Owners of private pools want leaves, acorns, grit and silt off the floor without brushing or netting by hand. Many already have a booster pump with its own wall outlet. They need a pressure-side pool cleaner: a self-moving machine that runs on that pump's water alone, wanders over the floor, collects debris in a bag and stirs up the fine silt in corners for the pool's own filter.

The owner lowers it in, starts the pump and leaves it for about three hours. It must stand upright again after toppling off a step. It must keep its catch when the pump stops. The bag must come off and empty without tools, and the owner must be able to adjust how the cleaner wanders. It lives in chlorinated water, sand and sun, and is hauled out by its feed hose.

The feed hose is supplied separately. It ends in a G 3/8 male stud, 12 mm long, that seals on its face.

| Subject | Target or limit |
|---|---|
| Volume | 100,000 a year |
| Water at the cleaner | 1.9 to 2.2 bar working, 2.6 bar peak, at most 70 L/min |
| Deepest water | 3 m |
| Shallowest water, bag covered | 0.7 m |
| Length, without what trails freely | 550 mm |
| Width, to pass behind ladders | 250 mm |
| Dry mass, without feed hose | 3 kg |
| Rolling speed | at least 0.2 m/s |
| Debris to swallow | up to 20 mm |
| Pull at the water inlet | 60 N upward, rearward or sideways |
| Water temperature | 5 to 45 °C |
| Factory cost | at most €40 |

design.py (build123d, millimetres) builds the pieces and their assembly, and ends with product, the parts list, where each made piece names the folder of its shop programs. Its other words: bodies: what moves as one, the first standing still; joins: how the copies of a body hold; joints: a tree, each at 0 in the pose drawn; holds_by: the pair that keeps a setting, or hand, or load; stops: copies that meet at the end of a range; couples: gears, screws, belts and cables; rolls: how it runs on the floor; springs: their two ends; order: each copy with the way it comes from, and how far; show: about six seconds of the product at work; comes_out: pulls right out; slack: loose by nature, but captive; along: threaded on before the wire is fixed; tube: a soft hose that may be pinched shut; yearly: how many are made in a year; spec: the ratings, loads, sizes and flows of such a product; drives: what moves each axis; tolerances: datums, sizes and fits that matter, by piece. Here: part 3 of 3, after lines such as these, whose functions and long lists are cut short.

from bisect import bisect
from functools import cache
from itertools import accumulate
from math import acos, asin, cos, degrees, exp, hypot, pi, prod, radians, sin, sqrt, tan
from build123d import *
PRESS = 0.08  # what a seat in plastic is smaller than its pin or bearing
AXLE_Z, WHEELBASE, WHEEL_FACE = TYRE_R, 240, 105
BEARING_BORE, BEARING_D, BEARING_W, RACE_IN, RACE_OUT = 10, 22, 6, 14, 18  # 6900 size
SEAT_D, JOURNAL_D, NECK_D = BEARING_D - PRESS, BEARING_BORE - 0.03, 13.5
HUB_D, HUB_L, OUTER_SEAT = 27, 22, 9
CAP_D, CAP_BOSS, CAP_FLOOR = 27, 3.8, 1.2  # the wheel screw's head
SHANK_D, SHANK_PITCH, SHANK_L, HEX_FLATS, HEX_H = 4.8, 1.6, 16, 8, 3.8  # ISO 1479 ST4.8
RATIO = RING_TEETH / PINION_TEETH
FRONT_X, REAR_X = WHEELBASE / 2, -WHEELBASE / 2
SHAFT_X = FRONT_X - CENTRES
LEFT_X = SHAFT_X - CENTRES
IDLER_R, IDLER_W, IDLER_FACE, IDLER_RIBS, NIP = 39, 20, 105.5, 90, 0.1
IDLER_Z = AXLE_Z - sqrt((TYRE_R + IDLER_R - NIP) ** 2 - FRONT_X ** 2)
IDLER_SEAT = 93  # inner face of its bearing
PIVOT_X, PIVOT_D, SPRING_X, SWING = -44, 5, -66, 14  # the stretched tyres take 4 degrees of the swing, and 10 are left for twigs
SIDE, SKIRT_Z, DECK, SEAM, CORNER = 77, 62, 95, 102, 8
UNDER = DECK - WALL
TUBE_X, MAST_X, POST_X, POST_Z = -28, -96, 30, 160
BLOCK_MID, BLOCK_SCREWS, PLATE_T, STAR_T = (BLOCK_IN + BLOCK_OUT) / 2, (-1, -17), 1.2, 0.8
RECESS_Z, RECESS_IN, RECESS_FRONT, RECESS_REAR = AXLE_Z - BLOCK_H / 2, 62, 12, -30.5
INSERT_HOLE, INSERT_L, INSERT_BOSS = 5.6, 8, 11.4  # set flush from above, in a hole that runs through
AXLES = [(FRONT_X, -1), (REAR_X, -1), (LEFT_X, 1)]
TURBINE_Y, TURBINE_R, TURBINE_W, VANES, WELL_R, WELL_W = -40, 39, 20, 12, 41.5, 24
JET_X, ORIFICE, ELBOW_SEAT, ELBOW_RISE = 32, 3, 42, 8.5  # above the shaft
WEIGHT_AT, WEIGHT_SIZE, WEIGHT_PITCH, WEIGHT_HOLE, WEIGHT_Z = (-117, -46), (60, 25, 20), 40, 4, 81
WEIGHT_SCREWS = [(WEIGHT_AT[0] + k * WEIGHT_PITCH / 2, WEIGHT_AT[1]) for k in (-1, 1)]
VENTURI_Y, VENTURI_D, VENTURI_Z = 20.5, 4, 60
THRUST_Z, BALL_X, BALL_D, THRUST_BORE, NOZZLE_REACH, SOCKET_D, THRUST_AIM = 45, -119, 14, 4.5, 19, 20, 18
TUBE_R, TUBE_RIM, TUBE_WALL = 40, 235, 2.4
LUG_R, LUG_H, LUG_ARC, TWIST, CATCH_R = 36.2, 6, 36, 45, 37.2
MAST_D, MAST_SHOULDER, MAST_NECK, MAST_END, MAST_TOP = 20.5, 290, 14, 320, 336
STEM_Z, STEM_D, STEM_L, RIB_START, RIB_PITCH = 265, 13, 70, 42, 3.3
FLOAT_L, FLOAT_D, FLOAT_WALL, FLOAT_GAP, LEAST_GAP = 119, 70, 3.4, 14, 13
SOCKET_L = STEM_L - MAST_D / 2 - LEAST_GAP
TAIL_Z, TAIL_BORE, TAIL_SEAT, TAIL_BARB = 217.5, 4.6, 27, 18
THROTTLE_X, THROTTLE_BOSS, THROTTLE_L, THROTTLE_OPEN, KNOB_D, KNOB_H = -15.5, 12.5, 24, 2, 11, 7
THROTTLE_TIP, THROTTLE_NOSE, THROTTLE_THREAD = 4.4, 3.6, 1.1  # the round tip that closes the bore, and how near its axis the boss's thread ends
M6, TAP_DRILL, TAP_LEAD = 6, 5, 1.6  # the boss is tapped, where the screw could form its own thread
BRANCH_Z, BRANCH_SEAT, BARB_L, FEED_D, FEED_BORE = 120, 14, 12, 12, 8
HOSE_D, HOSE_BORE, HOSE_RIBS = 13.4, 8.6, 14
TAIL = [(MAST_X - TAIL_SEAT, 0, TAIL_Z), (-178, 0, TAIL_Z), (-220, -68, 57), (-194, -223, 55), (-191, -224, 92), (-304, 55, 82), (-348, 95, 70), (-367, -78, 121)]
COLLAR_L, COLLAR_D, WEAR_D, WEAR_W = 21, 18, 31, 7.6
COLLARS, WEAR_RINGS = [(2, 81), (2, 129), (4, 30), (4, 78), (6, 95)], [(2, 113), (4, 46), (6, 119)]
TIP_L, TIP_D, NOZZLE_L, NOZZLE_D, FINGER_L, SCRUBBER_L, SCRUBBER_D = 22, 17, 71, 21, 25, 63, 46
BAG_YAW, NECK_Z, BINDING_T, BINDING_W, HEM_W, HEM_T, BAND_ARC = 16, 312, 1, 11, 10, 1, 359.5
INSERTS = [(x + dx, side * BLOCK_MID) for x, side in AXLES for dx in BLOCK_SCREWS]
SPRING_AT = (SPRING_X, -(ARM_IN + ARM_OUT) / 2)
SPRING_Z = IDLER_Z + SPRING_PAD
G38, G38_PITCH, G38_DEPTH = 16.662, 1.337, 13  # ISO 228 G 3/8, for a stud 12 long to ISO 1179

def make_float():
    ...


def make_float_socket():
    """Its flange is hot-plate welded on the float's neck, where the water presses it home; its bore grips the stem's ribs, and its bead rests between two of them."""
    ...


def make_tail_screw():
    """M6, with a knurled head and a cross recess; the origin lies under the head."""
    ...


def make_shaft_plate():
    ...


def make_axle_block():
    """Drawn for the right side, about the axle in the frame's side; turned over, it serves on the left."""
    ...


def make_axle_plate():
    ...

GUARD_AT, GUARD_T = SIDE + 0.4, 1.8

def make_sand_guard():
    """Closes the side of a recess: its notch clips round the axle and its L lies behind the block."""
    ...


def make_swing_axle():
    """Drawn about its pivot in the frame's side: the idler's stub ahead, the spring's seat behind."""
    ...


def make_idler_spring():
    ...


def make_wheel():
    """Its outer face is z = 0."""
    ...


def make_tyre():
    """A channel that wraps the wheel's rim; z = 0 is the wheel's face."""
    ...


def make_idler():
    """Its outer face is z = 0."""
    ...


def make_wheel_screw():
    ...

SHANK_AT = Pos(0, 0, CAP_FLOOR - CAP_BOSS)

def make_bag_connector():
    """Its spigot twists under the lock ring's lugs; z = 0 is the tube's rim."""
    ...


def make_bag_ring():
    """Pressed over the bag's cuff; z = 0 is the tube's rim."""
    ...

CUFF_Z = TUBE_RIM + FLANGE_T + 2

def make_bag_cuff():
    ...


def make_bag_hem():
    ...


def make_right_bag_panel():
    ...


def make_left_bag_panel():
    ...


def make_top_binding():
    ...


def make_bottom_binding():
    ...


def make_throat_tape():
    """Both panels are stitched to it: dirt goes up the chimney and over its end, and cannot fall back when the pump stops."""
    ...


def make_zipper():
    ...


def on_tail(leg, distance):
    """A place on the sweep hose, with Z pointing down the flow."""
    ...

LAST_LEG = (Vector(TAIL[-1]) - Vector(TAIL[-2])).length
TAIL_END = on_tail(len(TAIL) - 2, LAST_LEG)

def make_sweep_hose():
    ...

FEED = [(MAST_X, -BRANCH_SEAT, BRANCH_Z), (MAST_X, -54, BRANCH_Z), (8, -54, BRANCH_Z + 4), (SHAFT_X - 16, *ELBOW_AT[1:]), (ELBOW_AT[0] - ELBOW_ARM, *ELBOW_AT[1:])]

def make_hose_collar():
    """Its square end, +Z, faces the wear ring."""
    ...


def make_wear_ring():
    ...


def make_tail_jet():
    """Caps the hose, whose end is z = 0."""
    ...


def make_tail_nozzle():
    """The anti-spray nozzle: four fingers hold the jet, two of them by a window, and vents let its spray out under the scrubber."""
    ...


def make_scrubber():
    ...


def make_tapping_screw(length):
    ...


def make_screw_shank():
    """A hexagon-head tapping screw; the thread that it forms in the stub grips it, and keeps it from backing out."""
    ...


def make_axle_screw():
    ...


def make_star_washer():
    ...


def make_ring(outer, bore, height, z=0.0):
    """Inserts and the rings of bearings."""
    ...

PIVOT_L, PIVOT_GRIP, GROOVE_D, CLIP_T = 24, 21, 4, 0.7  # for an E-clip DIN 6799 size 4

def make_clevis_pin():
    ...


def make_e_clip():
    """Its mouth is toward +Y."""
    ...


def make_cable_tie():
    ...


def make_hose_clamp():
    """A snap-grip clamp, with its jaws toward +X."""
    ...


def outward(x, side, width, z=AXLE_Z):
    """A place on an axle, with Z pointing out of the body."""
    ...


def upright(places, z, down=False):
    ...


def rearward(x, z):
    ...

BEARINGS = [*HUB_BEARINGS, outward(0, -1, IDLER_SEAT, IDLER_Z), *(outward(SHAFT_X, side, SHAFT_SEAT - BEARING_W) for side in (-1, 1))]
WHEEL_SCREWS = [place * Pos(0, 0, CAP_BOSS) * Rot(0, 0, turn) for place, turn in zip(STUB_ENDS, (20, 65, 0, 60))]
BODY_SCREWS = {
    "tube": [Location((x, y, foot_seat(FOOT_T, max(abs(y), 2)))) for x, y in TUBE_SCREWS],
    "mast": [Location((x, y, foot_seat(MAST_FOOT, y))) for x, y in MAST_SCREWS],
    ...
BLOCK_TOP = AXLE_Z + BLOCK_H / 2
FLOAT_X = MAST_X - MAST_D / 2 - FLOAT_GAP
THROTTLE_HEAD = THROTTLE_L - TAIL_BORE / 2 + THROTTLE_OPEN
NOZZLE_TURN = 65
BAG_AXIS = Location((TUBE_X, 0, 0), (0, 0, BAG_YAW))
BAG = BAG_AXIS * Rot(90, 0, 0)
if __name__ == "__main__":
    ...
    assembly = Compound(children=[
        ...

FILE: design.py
        Plane((MAST_X, -BRANCH_SEAT - 3, BRANCH_Z), (0, 0, 1), (0, -1, 0)).location * make_cable_tie(),  # Hose tie-1
        Plane(Vector(FEED[-1]) - (3, 0, 0), (0, 1, 0), (-1, 0, 0)).location * make_cable_tie(),  # Hose tie-2
        Location((SHAFT_X, 0, DECK)) * make_shaft_plate(),  # Shaft plate-1
        *[Location((x, side * SIDE, AXLE_Z), (90 + 90 * side, 0, 0)) * make_axle_block() for x, side in AXLES],  # Axle block
        *[Location((x, side * BLOCK_MID, BLOCK_TOP)) * make_axle_plate() for x, side in AXLES],  # Axle plate
        *[outward(x, side, GUARD_AT) * make_sand_guard() for x, side in AXLES[::2]],  # Sand guard
        *[outward(x, side, WHEEL_FACE) * make_wheel() for x, side in AXLES],  # Wheel
        *[outward(x, side, WHEEL_FACE) * make_tyre() for x, side in AXLES],  # Tyre
        Location((PIVOT_X, -SIDE, IDLER_Z)) * make_swing_axle(),  # Swing axle-1
        outward(PIVOT_X, -1, SIDE, IDLER_Z) * make_clevis_pin(),  # Pivot pin-1
        outward(PIVOT_X, -1, SIDE - PIVOT_GRIP - CLIP_T - 0.02, IDLER_Z) * make_e_clip(),  # Pivot clip-1
        Location((*SPRING_AT, SPRING_Z)) * make_idler_spring(),  # Idler spring-1
        outward(0, -1, IDLER_FACE, IDLER_Z) * make_idler(),  # Idler-1
        *[place * make_ring(RACE_IN, BEARING_BORE, BEARING_W) for place in BEARINGS],  # Bearing inner ring
        *[place * make_ring(BEARING_D, RACE_IN + 0.6, BEARING_W) for place in BEARINGS],  # Bearing outer ring
        *[place * make_wheel_screw() for place in WHEEL_SCREWS],  # Wheel screw
        *[place * SHANK_AT * make_screw_shank() for place in WHEEL_SCREWS],  # Screw shank
        rearward(FLOAT_X, STEM_Z) * make_float(),  # Float-1
        rearward(FLOAT_X, STEM_Z) * make_float_socket(),  # Float socket-1
        outward(MAST_X + THROTTLE_X, -1, THROTTLE_HEAD, TAIL_Z) * make_tail_screw(),  # Tail screw-1
        Location() * make_sweep_hose(),  # Sweep hose-1
        rearward(MAST_X - TAIL_SEAT - 7, TAIL_Z) * make_hose_clamp(),  # Hose clamp-1
        *[on_tail(*at) * Rot(180 * (k % 2), 0, 0) * make_hose_collar() for k, at in enumerate(COLLARS)],  # Hose collar
        *[on_tail(*at) * make_wear_ring() for at in WEAR_RINGS],  # Wear ring
        TAIL_END * Rot(0, 0, NOZZLE_TURN) * make_tail_jet(),  # Tail jet-1
        TAIL_END * Rot(0, 0, NOZZLE_TURN) * make_tail_nozzle(),  # Tail nozzle-1
        TAIL_END * Pos(0, 0, NOZZLE_L - 3 - SCRUBBER_L) * make_scrubber(),  # Scrubber-1
        Location((TUBE_X, 0, TUBE_RIM)) * make_bag_connector(),  # Bag connector-1
        Location((TUBE_X, 0, TUBE_RIM)) * make_bag_ring(),  # Bag ring-1
        BAG_AXIS * Pos(0, 0, CUFF_Z) * make_bag_cuff(),  # Bag cuff-1
        BAG_AXIS * Pos(0, 0, NECK_Z - HEM_W / 2) * make_bag_hem(),  # Bag hem-1
        BAG * make_right_bag_panel(),  # Right bag panel-1
        BAG * make_left_bag_panel(),  # Left bag panel-1
        BAG * make_top_binding(),  # Top binding-1
        BAG * make_bottom_binding(),  # Bottom binding-1
        BAG * make_throat_tape(),  # Throat tape-1
        BAG * make_zipper(),  # Zipper-1
        *[place * make_ring(INSERT_HOLE + PRESS, 4, INSERT_L, -INSERT_L) for place in upright(INSERTS, RECESS_Z)],  # Insert
        *[place * make_star_washer() for place in upright(INSERTS, BLOCK_TOP + PLATE_T)],  # Star washer
        *[place * make_axle_screw() for place in upright(INSERTS, BLOCK_TOP + PLATE_T + STAR_T)],  # Axle screw
        *[place * make_tapping_screw(13) for places in BODY_SCREWS.values() for place in places],  # Body screw
        *[place * make_tapping_screw(32) for place in upright(WEIGHT_SCREWS, WEIGHT_Z - WEIGHT_SIZE[2], True)],  # Weight screw
    ])


def made(name, material, finish="white plastic", **more):
    return name, {"folder": name.lower().replace(" ", "_"), "material": material, "finish": finish, **more}


def copies(name, *numbers):
    return [f"{name}-{n}" for n in numbers]


def thread(male, d, pitch, start, end):
    return {"male": male, "d": d, "pitch": pitch, "from": list(start), "to": list(end)}


def screws(group):
    """The body screws of one joint."""
    ends = dict(zip(BODY_SCREWS, accumulate(map(len, BODY_SCREWS.values()))))
    return copies("Body screw", *range(ends[group] - len(BODY_SCREWS[group]) + 1, ends[group] + 1))


def put(names, way=None, travel=40, **more):
    step = {"put": [names] if isinstance(names, str) else names, **more}
    return {**step, "from": list(way), "travel": travel} if way else step


def bearing(n):
    return [f"Bearing inner ring-{n}", f"Bearing outer ring-{n}"]


def hinge(name, on, x, z=AXLE_Z, y=0, **more):
    return {"name": name, "type": "hinge", "on": on, "moves": name, "at": [x, y, z], "axis": [0, 1, 0], **more}


UP, DOWN, FROM_LEFT, FROM_RIGHT, AHEAD, BEHIND = (0, 0, 1), (0, 0, -1), (0, 1, 0), (0, -1, 0), (1, 0, 0), (-1, 0, 0)
TAIL_WAY = tuple((Vector(TAIL[-1]) - Vector(TAIL[-2])).normalized())
BAG_LEFT = (-sin(radians(BAG_YAW)), cos(radians(BAG_YAW)), 0)
BLUE, CLOTH_WHITE, STAINLESS = "#1b2a78 plastic", "white fabric", {"material": "stainless steel 316", "finish": "stainless steel"}
BEARING = f"ball bearing {BEARING_BORE} x {BEARING_D} x {BEARING_W}, acetal rings, stainless 316 balls"
INLET = (MAST_X, 0, MAST_TOP - 2)
WHEEL_RPM, TURBINE_TORQUE, STALL_TORQUE = 30, 0.05, 0.06  # N m: at 2.1 bar the jet carries 6.7 litres a minute, and pushes the vanes with 1.9 N


# Each wear ring floats between two stops: their copies, and where their faces lie along the hose's leg
RING_STOPS = [[(f"Hose collar-{n}", COLLARS[n - 1][1] + side * COLLAR_L / 2) if n <= len(COLLARS) else ("Tail nozzle-1", LAST_LEG + 3 - FINGER_L) for n, side in ((k, 1), (k + 1, -1))] for k in (1, 3, 5)]
RING_RANGES = [[round(face - at + side * WEAR_W / 2, 2) for (_, face), side in zip(stops, (1, -1))] for stops, (_, at) in zip(RING_STOPS, WEAR_RINGS)]


def screw_steps(n, out):
    return [{"group": f"wheel screw {n}", "steps": [put(f"Screw shank-{n}"), put(f"Wheel screw-{n}", out)]}, put(f"@wheel screw {n}", out)]


def wheel_steps(n, side):
    out = (0, side, 0)
    return [{"group": f"wheel {n}", "steps": [put(f"Wheel-{n}"), put(bearing(2 * n - 1), (0, -side, 0)), put(bearing(2 * n), out), put(f"Tyre-{n}", in_place="opened")]},  # stretched over the rim
            put(f"@wheel {n}", out), *screw_steps(n, out)]


def axle_steps(n, guard):
    return [{"group": f"axle {n}", "steps": [put(f"Axle block-{n}"), put(f"Sand guard-{guard}", BEHIND)]}, put(f"@axle {n}", UP)]


product = {
    "name": "Pressure-side pool cleaner",
    "yearly": 100000,
    "pieces": dict([
        made("Frame", "ASA"),
        made("Top shell", "ABS", "#141f6e plastic"),  # it is translucent: a clear, tinted and UV-stabilised grade
        made("Bottom shell", "ASA"),
        made("Trim weight", "stainless steel 316", "stainless steel"),
        made("Vacuum tube", "ASA"),
        made("Lock ring", "ASA"),
        made("Feed mast", "ASA", threads=[thread(False, M6, 1, (THROTTLE_X, -THROTTLE_BOSS, TAIL_Z - DECK), (THROTTLE_X, -THROTTLE_THREAD, TAIL_Z - DECK))]),
        made("Feed connector", "ASA", threads=[thread(False, G38, G38_PITCH, (0, 0, MAST_TOP - MAST_END), (0, 0, MAST_TOP - MAST_END - G38_DEPTH))]),
        made("Manifold", "ASA"),
        made("Manifold lid", "ASA"),
        made("Thrust nozzle", "acetal (POM)"),
        made("Thrust cap", "ASA"),
        made("Drive shaft", "stainless steel 316", "stainless steel"),
        made("Turbine wheel", "acetal (POM)"),
        made("Long sleeve", "PVC"),
        made("Short sleeve", "PVC"),
        made("Bearing housing", "ASA"),
        made("Turbine cover", "ASA"),
        made("Turbine elbow", "ASA"),
        made("Shaft plate", "ASA"),
        made("Axle block", "PBT-GF30"),
        made("Axle plate", "stainless steel 316", "stainless steel"),
        made("Sand guard", "ASA"),
        made("Wheel", "acetal (POM)"),
        made("Tyre", "TPU", "white plastic"),
        made("Swing axle", "PBT-GF30"),
        made("Idler spring", "stainless steel 304", "stainless steel"),
        made("Idler", "ASA"),
        made("Wheel screw", "PBT-GF30"),
        made("Float", "HDPE"),
        made("Float socket", "HDPE"),
        made("Tail screw", "stainless steel 316", "stainless steel", threads=[thread(True, M6, 1, (0, 0, -1), (0, 0, THROTTLE_NOSE - THROTTLE_L))]),
        made("Hose collar", "ASA"),
        made("Wear ring", "TPU", BLUE),
        made("Tail jet", "ASA"),
        made("Tail nozzle", "ASA", BLUE),
        made("Scrubber", "foam", "black foam"),
        made("Bag connector", "ASA"),
        made("Bag ring", "ASA"),
        *(made(name, "fabric", CLOTH_WHITE) for name in ("Bag cuff", "Bag hem", "Right bag panel", "Left bag panel", "Top binding", "Bottom binding", "Throat tape")),
        ("Zipper", {"bought": "polyester coil zipper no. 5, 230 mm, with slider", "material": "fabric", "finish": CLOTH_WHITE, "grams": 6}),
        ("Sweep hose", {"bought": "ribbed soft PVC hose 8.6 x 13.4, cut to length", "material": "TPE", "finish": "white plastic", "tube": HOSE_D}),
        ("Turbine hose", {"bought": "soft PVC hose 8 x 12, cut to length", "material": "TPE", "finish": "white plastic", "tube": FEED_D}),
        ("Hose clamp", {"bought": "snap-grip hose clamp 12 to 14 mm", "material": "PA6", "finish": "white plastic", "grams": 1.5}),
        ("Hose tie", {"bought": "cable tie 3.6 x 100", "material": "PA6", "finish": "black plastic", "grams": 0.4}),
        ("Bearing inner ring", {"bought": BEARING, "material": "acetal (POM)", "finish": "white plastic", "grams": 1}),
        ("Bearing outer ring", {"bought": BEARING, "material": "acetal (POM)", "finish": BLUE, "grams": 4}),
        ("Mast O-ring", {"bought": "ORING 20x2", "material": "rubber EPDM"}),
        ("Manifold O-ring", {"bought": "ORING 13.5x2", "material": "rubber EPDM"}),
        ("Thrust O-ring", {"bought": "ORING 11x2", "material": "rubber EPDM"}),
        ("Turbine pin", {"bought": "coiled spring pin ISO 8750 3 x 16", "grams": 0.5, **STAINLESS}),
        ("Pivot pin", {"bought": "clevis pin 5 x 24, grooved for an E-clip", "grams": 4.2, **STAINLESS}),
        ("Pivot clip", {"bought": "DIN6799 4", **STAINLESS}),
        ("Screw shank", {"bought": "hexagon head tapping screw ISO 1479 ST4.8 x 16 F", "grams": 3.2, "threads": [thread(True, SHANK_D, -SHANK_PITCH, (0, 0, -CAP_FLOOR), (0, 0, -SHANK_L))], **STAINLESS}),
        ("Insert", {"bought": "heat-set insert M4 x 8, stainless, 6.3 over the knurl", "grams": 1, "threads": [thread(False, 4, 0.7, (0, 0, 0), (0, 0, -INSERT_L))], **STAINLESS}),
        ("Star washer", {"bought": "serrated lock washer DIN 6798 A4.3", "grams": 0.2, **STAINLESS}),
        ("Axle screw", {"bought": "ISO7045 M4x25", **STAINLESS}),
        ("Body screw", {"bought": "TAPPING 3.5x13", **STAINLESS}),
        ("Weight screw", {"bought": "TAPPING 3.5x32", **STAINLESS}),
    ]),
    "bodies": {
        "frame": ["Frame-1"],
        "turbine": ["Drive shaft-1", "Turbine wheel-1", "Turbine pin-1", "Long sleeve-1", "Short sleeve-1", *copies("Bearing inner ring", 8, 9)],
        **{name: [f"Wheel-{n}", f"Tyre-{n}", *copies("Bearing outer ring", 2 * n - 1, 2 * n)] for n, name in enumerate(("front wheel", "rear wheel", "left wheel"), 1)},
        "swing": ["Swing axle-1", "Bearing inner ring-7", "Wheel screw-4", "Screw shank-4"],
        "idler": ["Idler-1", "Bearing outer ring-7"],
        "thrust jet": ["Thrust nozzle-1"],
        "tail throttle": ["Tail screw-1"],
        "float": ["Float-1", "Float socket-1"],
        **{f"wear ring {n}": [f"Wear ring-{n}"] for n in (1, 2, 3)},
    },

    "joins": [
        *([insert, "Frame-1", "press"] for insert in copies("Insert", *range(1, 7))),
        ["Pivot clip-1", "Pivot pin-1", "snap"],
        ["Sand guard-1", "Axle block-1", "snap"],
        ["Sand guard-2", "Axle block-3", "snap"],
        ["Manifold lid-1", "Manifold-1", "weld"],
        ["Thrust cap-1", "Manifold-1", "glue"],
        ["Feed connector-1", "Feed mast-1", "glue"],
        ["Turbine elbow-1", "Turbine cover-1", "glue"],
        ["Turbine pin-1", "Drive shaft-1", "press"],
        ["Mast O-ring-1", "Feed mast-1", "press"],
        *([f"Bearing outer ring-{n}", seat, "press"] for n, seat in enumerate([*copies("Wheel", 1, 1, 2, 2, 3, 3), "Idler-1", *copies("Bearing housing", 1, 2)], 1)),
        *([f"Wheel screw-{n}", f"Screw shank-{n}", "overmould"] for n in (1, 2, 3, 4)),
        *([f"Tyre-{n}", f"Wheel-{n}", "press"] for n in (1, 2, 3)),
        ["Turbine hose-1", "Feed mast-1", "press"],
        ["Turbine hose-1", "Turbine elbow-1", "press"],
        *([tie, "Turbine hose-1", "clamp"] for tie in copies("Hose tie", 1, 2)),
        ["Float socket-1", "Float-1", "weld"],
        ["Sweep hose-1", "Feed mast-1", "press"],
        ["Hose clamp-1", "Sweep hose-1", "clamp"],
        *([collar, "Sweep hose-1", "press"] for collar in copies("Hose collar", *range(1, len(COLLARS) + 1))),
        ["Tail jet-1", "Sweep hose-1", "press"],
        ["Tail nozzle-1", "Tail jet-1", "snap"],
        ["Scrubber-1", "Tail nozzle-1", "press"],
        ["Lock ring-1", "Vacuum tube-1", "glue"],
        ["Bag connector-1", "Lock ring-1", "snap"],  # a bayonet that clicks shut, and is undone by hand
        ["Bag cuff-1", "Bag connector-1", "press"],
        ["Bag ring-1", "Bag cuff-1", "press"],
        ["Bag hem-1", "Bag cuff-1", "sew"],
        *([f"{side} bag panel-1", f"{edge}-1", "sew"] for side in ("Right", "Left") for edge in ("Top binding", "Bottom binding", "Throat tape", "Zipper", "Bag hem")),
    ],
    "joints": [
        hinge("turbine", "frame", SHAFT_X),
        # The axle blocks are clamped against their ribs; with their screws slack they slide along X, to set the mesh
        hinge("front wheel", "frame", FRONT_X, y=10 - WHEEL_FACE),
        hinge("left wheel", "frame", LEFT_X, y=WHEEL_FACE - 10),
        hinge("rear wheel", "frame", REAR_X, y=10 - WHEEL_FACE),
        hinge("swing", "frame", PIVOT_X, IDLER_Z, SPRING_AT[1], range=[0, SWING]),
        hinge("idler", "swing", 0, IDLER_Z, -IDLER_SEAT - BEARING_W / 2),
        {"name": "thrust jet", "type": "ball", "on": "frame", "moves": "thrust jet", "at": [BALL_X, 0, THRUST_Z], "axis": BEHIND, "range": [-THRUST_AIM, THRUST_AIM], "holds_by": ["Thrust O-ring-1", "Thrust nozzle-1"]},
        # The throttle lies 9 mm deep in its thread. The tap has no oversize for plastics, so the ASA springs back onto the screw, seals it and keeps it set
        {"name": "tail throttle", "type": "screw", "on": "frame", "moves": "tail throttle", "at": [MAST_X + THROTTLE_X, -THROTTLE_BOSS, TAIL_Z], "axis": FROM_LEFT, "pitch": 1, "range": [-2880, 360 * THROTTLE_OPEN], "comes_out": True, "holds_by": ["Tail screw-1", "Feed mast-1"]},
        {"name": "float", "type": "slide", "on": "frame", "moves": "float", "at": [FLOAT_X, 0, STEM_Z], "axis": BEHIND, "range": [LEAST_GAP - FLOAT_GAP, SOCKET_L - 5], "comes_out": True, "holds_by": ["Float socket-1", "Feed mast-1"]},
        # The wear rings also roll on the hose
        *({"name": f"wear ring {n}", "type": "slide", "on": "frame", "moves": f"wear ring {n}", "at": tuple(on_tail(*at).position), "axis": tuple(on_tail(*at).z_axis.direction), "range": ends, "slack": True}
          for n, (at, ends) in enumerate(zip(WEAR_RINGS, RING_RANGES), 1)),
    ],
    "stops": [
        {"joint": "swing", "at": 0, "between": ["Idler-1", "Tyre-1"]},
        {"joint": "swing", "at": SWING, "between": ["Swing axle-1", "Frame-1"]},
        *({"joint": f"thrust jet.{way}", "at": side * THRUST_AIM, "between": ["Thrust nozzle-1", "Thrust cap-1"]} for way in ("tilt", "lean") for side in (-1, 1)),
        {"joint": "tail throttle", "at": 360 * THROTTLE_OPEN, "between": ["Tail screw-1", "Feed mast-1"]},
        {"joint": "float", "at": LEAST_GAP - FLOAT_GAP, "between": ["Float socket-1", "Feed mast-1"]},
        *({"joint": f"wear ring {n}", "at": end, "between": [f"Wear ring-{n}", name]} for n, (stops, ends) in enumerate(zip(RING_STOPS, RING_RANGES), 1) for (name, _), end in zip(stops, ends)),
    ],
    "couples": [
        {"follows": "front wheel", "drive": "turbine", "ratio": 1 / RATIO, "between": ["Wheel-1", "Drive shaft-1"]},
        {"follows": "left wheel", "drive": "turbine", "ratio": 1 / RATIO, "between": ["Wheel-3", "Drive shaft-1"]},
        # The idler drives only while it lies on both tyres, not while an obstacle lifts the swing axle
        {"follows": "idler", "drive": "front wheel", "between": ["Idler-1", "Tyre-1"], "friction": True},
        {"follows": "rear wheel", "drive": "idler", "between": ["Tyre-2", "Idler-1"], "friction": True},
    ],
    "springs": [{"copy": "Idler spring-1", "from": ["frame", [*SPRING_AT, UNDER]], "to": ["swing", [*SPRING_AT, SPRING_Z]]}],
    "rolls": {"along": AHEAD, "wheels": [["front wheel", "Tyre-1"], ["rear wheel", "Tyre-2"], ["left wheel", "Tyre-3"]], "driven_by": "front wheel"},
    # Supply: water at 1.9 to 2.2 bar from a booster pump, through the feed connector. There are no electric parts; stopping the pump stops it.
    # Mast to turbine hose to the 3 mm turbine jet; mast to downpipe to manifold to two 4 mm venturi jets and the 4.5 mm thrust jet; mast to throttle to sweep hose.
    "drives": [{"joint": "turbine", "by": ["Turbine cover-1", "Turbine wheel-1"], "rated": TURBINE_TORQUE, "peak": STALL_TORQUE, "speed": 6 * WHEEL_RPM * RATIO}],
    "order": [
        put("Frame-1"),
        put(copies("Insert", *range(1, 7)), UP),
        put("Trim weight-1", DOWN), put(copies("Weight screw", 1, 2), DOWN),
        {"group": "manifold", "steps": [
            put("Manifold-1"), put("Manifold lid-1", DOWN), put("Thrust O-ring-1", BEHIND), put("Thrust nozzle-1", BEHIND), put("Thrust cap-1", BEHIND), put("Manifold O-ring-1", UP)]},
        put("@manifold", DOWN), put(screws("manifold"), DOWN),
        put("Idler spring-1", DOWN), put("Swing axle-1", DOWN), put("Pivot pin-1", FROM_RIGHT), put("Pivot clip-1", DOWN),
        {"group": "right bearing", "steps": [put("Bearing housing-1"), put(bearing(8), FROM_LEFT)]},
        {"group": "left bearing", "steps": [put("Bearing housing-2"), put(bearing(9), FROM_RIGHT)]},
        {"group": "shaft", "steps": [
            put("Drive shaft-1"), put("Turbine wheel-1", FROM_RIGHT, 90), put("Turbine pin-1", AHEAD), put("Short sleeve-1", FROM_RIGHT, 60), put("Long sleeve-1", FROM_LEFT, 120),
            put("@right bearing", FROM_RIGHT), put("@left bearing", FROM_LEFT)]},
        put("@shaft", UP, 150), put(screws("bearings"), UP),
        put("Shaft plate-1", UP), put(screws("plate"), UP),
        *axle_steps(1, 1), put("Axle block-2", UP), *axle_steps(3, 2),
        put(copies("Axle plate", 1, 2, 3), UP), put(copies("Star washer", *range(1, 7)), UP), put(copies("Axle screw", *range(1, 7)), UP),
        put("Turbine cover-1", UP), put(screws("cover"), UP),
        {"group": "mast", "steps": [
            put("Feed mast-1"), put("Feed connector-1", UP), put("Mast O-ring-1", DOWN), put("Vacuum tube-1", FROM_RIGHT, 90), put("Lock ring-1", UP),
            put(screws("bracket"), FROM_RIGHT), put(screws("tab"), FROM_LEFT),
            put("Turbine hose-1", FROM_RIGHT), put("Turbine elbow-1", AHEAD), put(copies("Hose tie", 1, 2), in_place="tied")]},
        put("@mast", UP, 150), put(screws("tube") + screws("mast"), UP),
        put("Bottom shell-1", DOWN, 80), put(screws("bottom"), DOWN, 80),
        *wheel_steps(1, -1), *wheel_steps(2, -1), *wheel_steps(3, 1),
        {"group": "idler", "steps": [put("Idler-1"), put(bearing(7), FROM_RIGHT)]},
        put("@idler", FROM_RIGHT), *screw_steps(4, FROM_RIGHT),
        # While the axle screws still lie open, each geared wheel is levered into full mesh, eased back to three quarters of the tooth depth, clamped and spun
        put("Top shell-1", UP, 240), put(screws("top"), UP),
        put("Tail screw-1", FROM_RIGHT),
        {"group": "tail", "steps": [
            put("Sweep hose-1"), *(put(name, along="Sweep hose-1") for name in ("Hose collar-1", "Wear ring-1", "Hose collar-2", "Hose collar-3", "Wear ring-2", "Hose collar-4", "Hose collar-5", "Wear ring-3")),
            put("Tail jet-1", TAIL_WAY), put("Tail nozzle-1", TAIL_WAY), put("Scrubber-1", TAIL_WAY, 70), put("Hose clamp-1", AHEAD)]},  # snapped shut once the hose is on its barb
        put("@tail", BEHIND, 60),
        {"group": "float", "steps": [put("Float-1"), put("Float socket-1", AHEAD, 70)]},
        put("@float", BEHIND, 70),
        {"group": "bag", "steps": [
            put("Right bag panel-1"), put(["Top binding-1", "Bottom binding-1"], BAG_LEFT), put("Throat tape-1", BAG_LEFT), put("Zipper-1", BEHIND), put("Left bag panel-1", BAG_LEFT),
            put("Bag hem-1", DOWN), put("Bag cuff-1", DOWN), put("Bag ring-1", DOWN), put("Bag connector-1", DOWN, 60)]},
        put("@bag", UP, 60, turn={"at": [TUBE_X, 0, TUBE_RIM], "axis": UP, "angle": -TWIST}),
    ],
    "tolerances": {
        name: {"features": [{"at": at, "size": [-0.07, 0.07]} for at in seats]} for name, seats in (
            ("Wheel", [(SEAT_D / 2, 0, BEARING_W / 2 - depth) for depth in (OUTER_SEAT, HUB_L)]),
            ("Idler", [(SEAT_D / 2, 0, IDLER_SEAT - IDLER_FACE + BEARING_W / 2)]),
            ("Bearing housing", [(SEAT_D / 2, 0, 0)]))},
    "show": [
        {"move": {"thrust jet.tilt": THRUST_AIM, "tail throttle": 360, "float": 8}, "seconds": 1},
        {"move": {"turbine": 360 * RATIO}, "seconds": 2, "steady": True},
        {"move": {"turbine": 540 * RATIO, "swing": SWING}, "seconds": 1, "steady": True},
        {"move": {"turbine": 720 * RATIO, "swing": 0}, "seconds": 1, "steady": True},
        {"move": {"turbine": 900 * RATIO}, "seconds": 1, "steady": True},
    ],
    "spec": {
        "grams": 2500,
        "size": [None, None, 597],
        "depth_m": 3,
        "loads": [
            *({"in": name, "bar": 2.6} for name in ("Feed mast-1", "Manifold-1")),
            *({"on": "Feed connector-1", "newtons": 60, "way": way, "at": INLET} for way in (UP, BEHIND, FROM_RIGHT)),  # hauled out by its hose, full of water
        ],
        "mates": [["Feed connector-1", "G3/8"]],
        "use": "wet, outdoor",
        "celsius": [5, 45],
        "flows": [
            *({"of": "water", "bar": 2.1, "in": INLET, "out": out, "bore": bore} for out, bore in (
                ((SHAFT_X + JET_X, TURBINE_Y, AXLE_Z + 29), ORIFICE), ((TUBE_X, VENTURI_Y, VENTURI_Z - 1), VENTURI_D), ((TUBE_X, -VENTURI_Y, VENTURI_Z - 1), VENTURI_D),
                ((BALL_X - NOZZLE_REACH + 1, 0, THRUST_Z), THRUST_BORE))),
            {"of": "water", "bar": 2.1, "in": INLET, "out": tuple((TAIL_END * Pos(0, 0, 2)).position), "open": {"tail throttle": -1080}, "shut": {"tail throttle": 360 * THROTTLE_OPEN}, "bore": 3},
        ],
    },
}
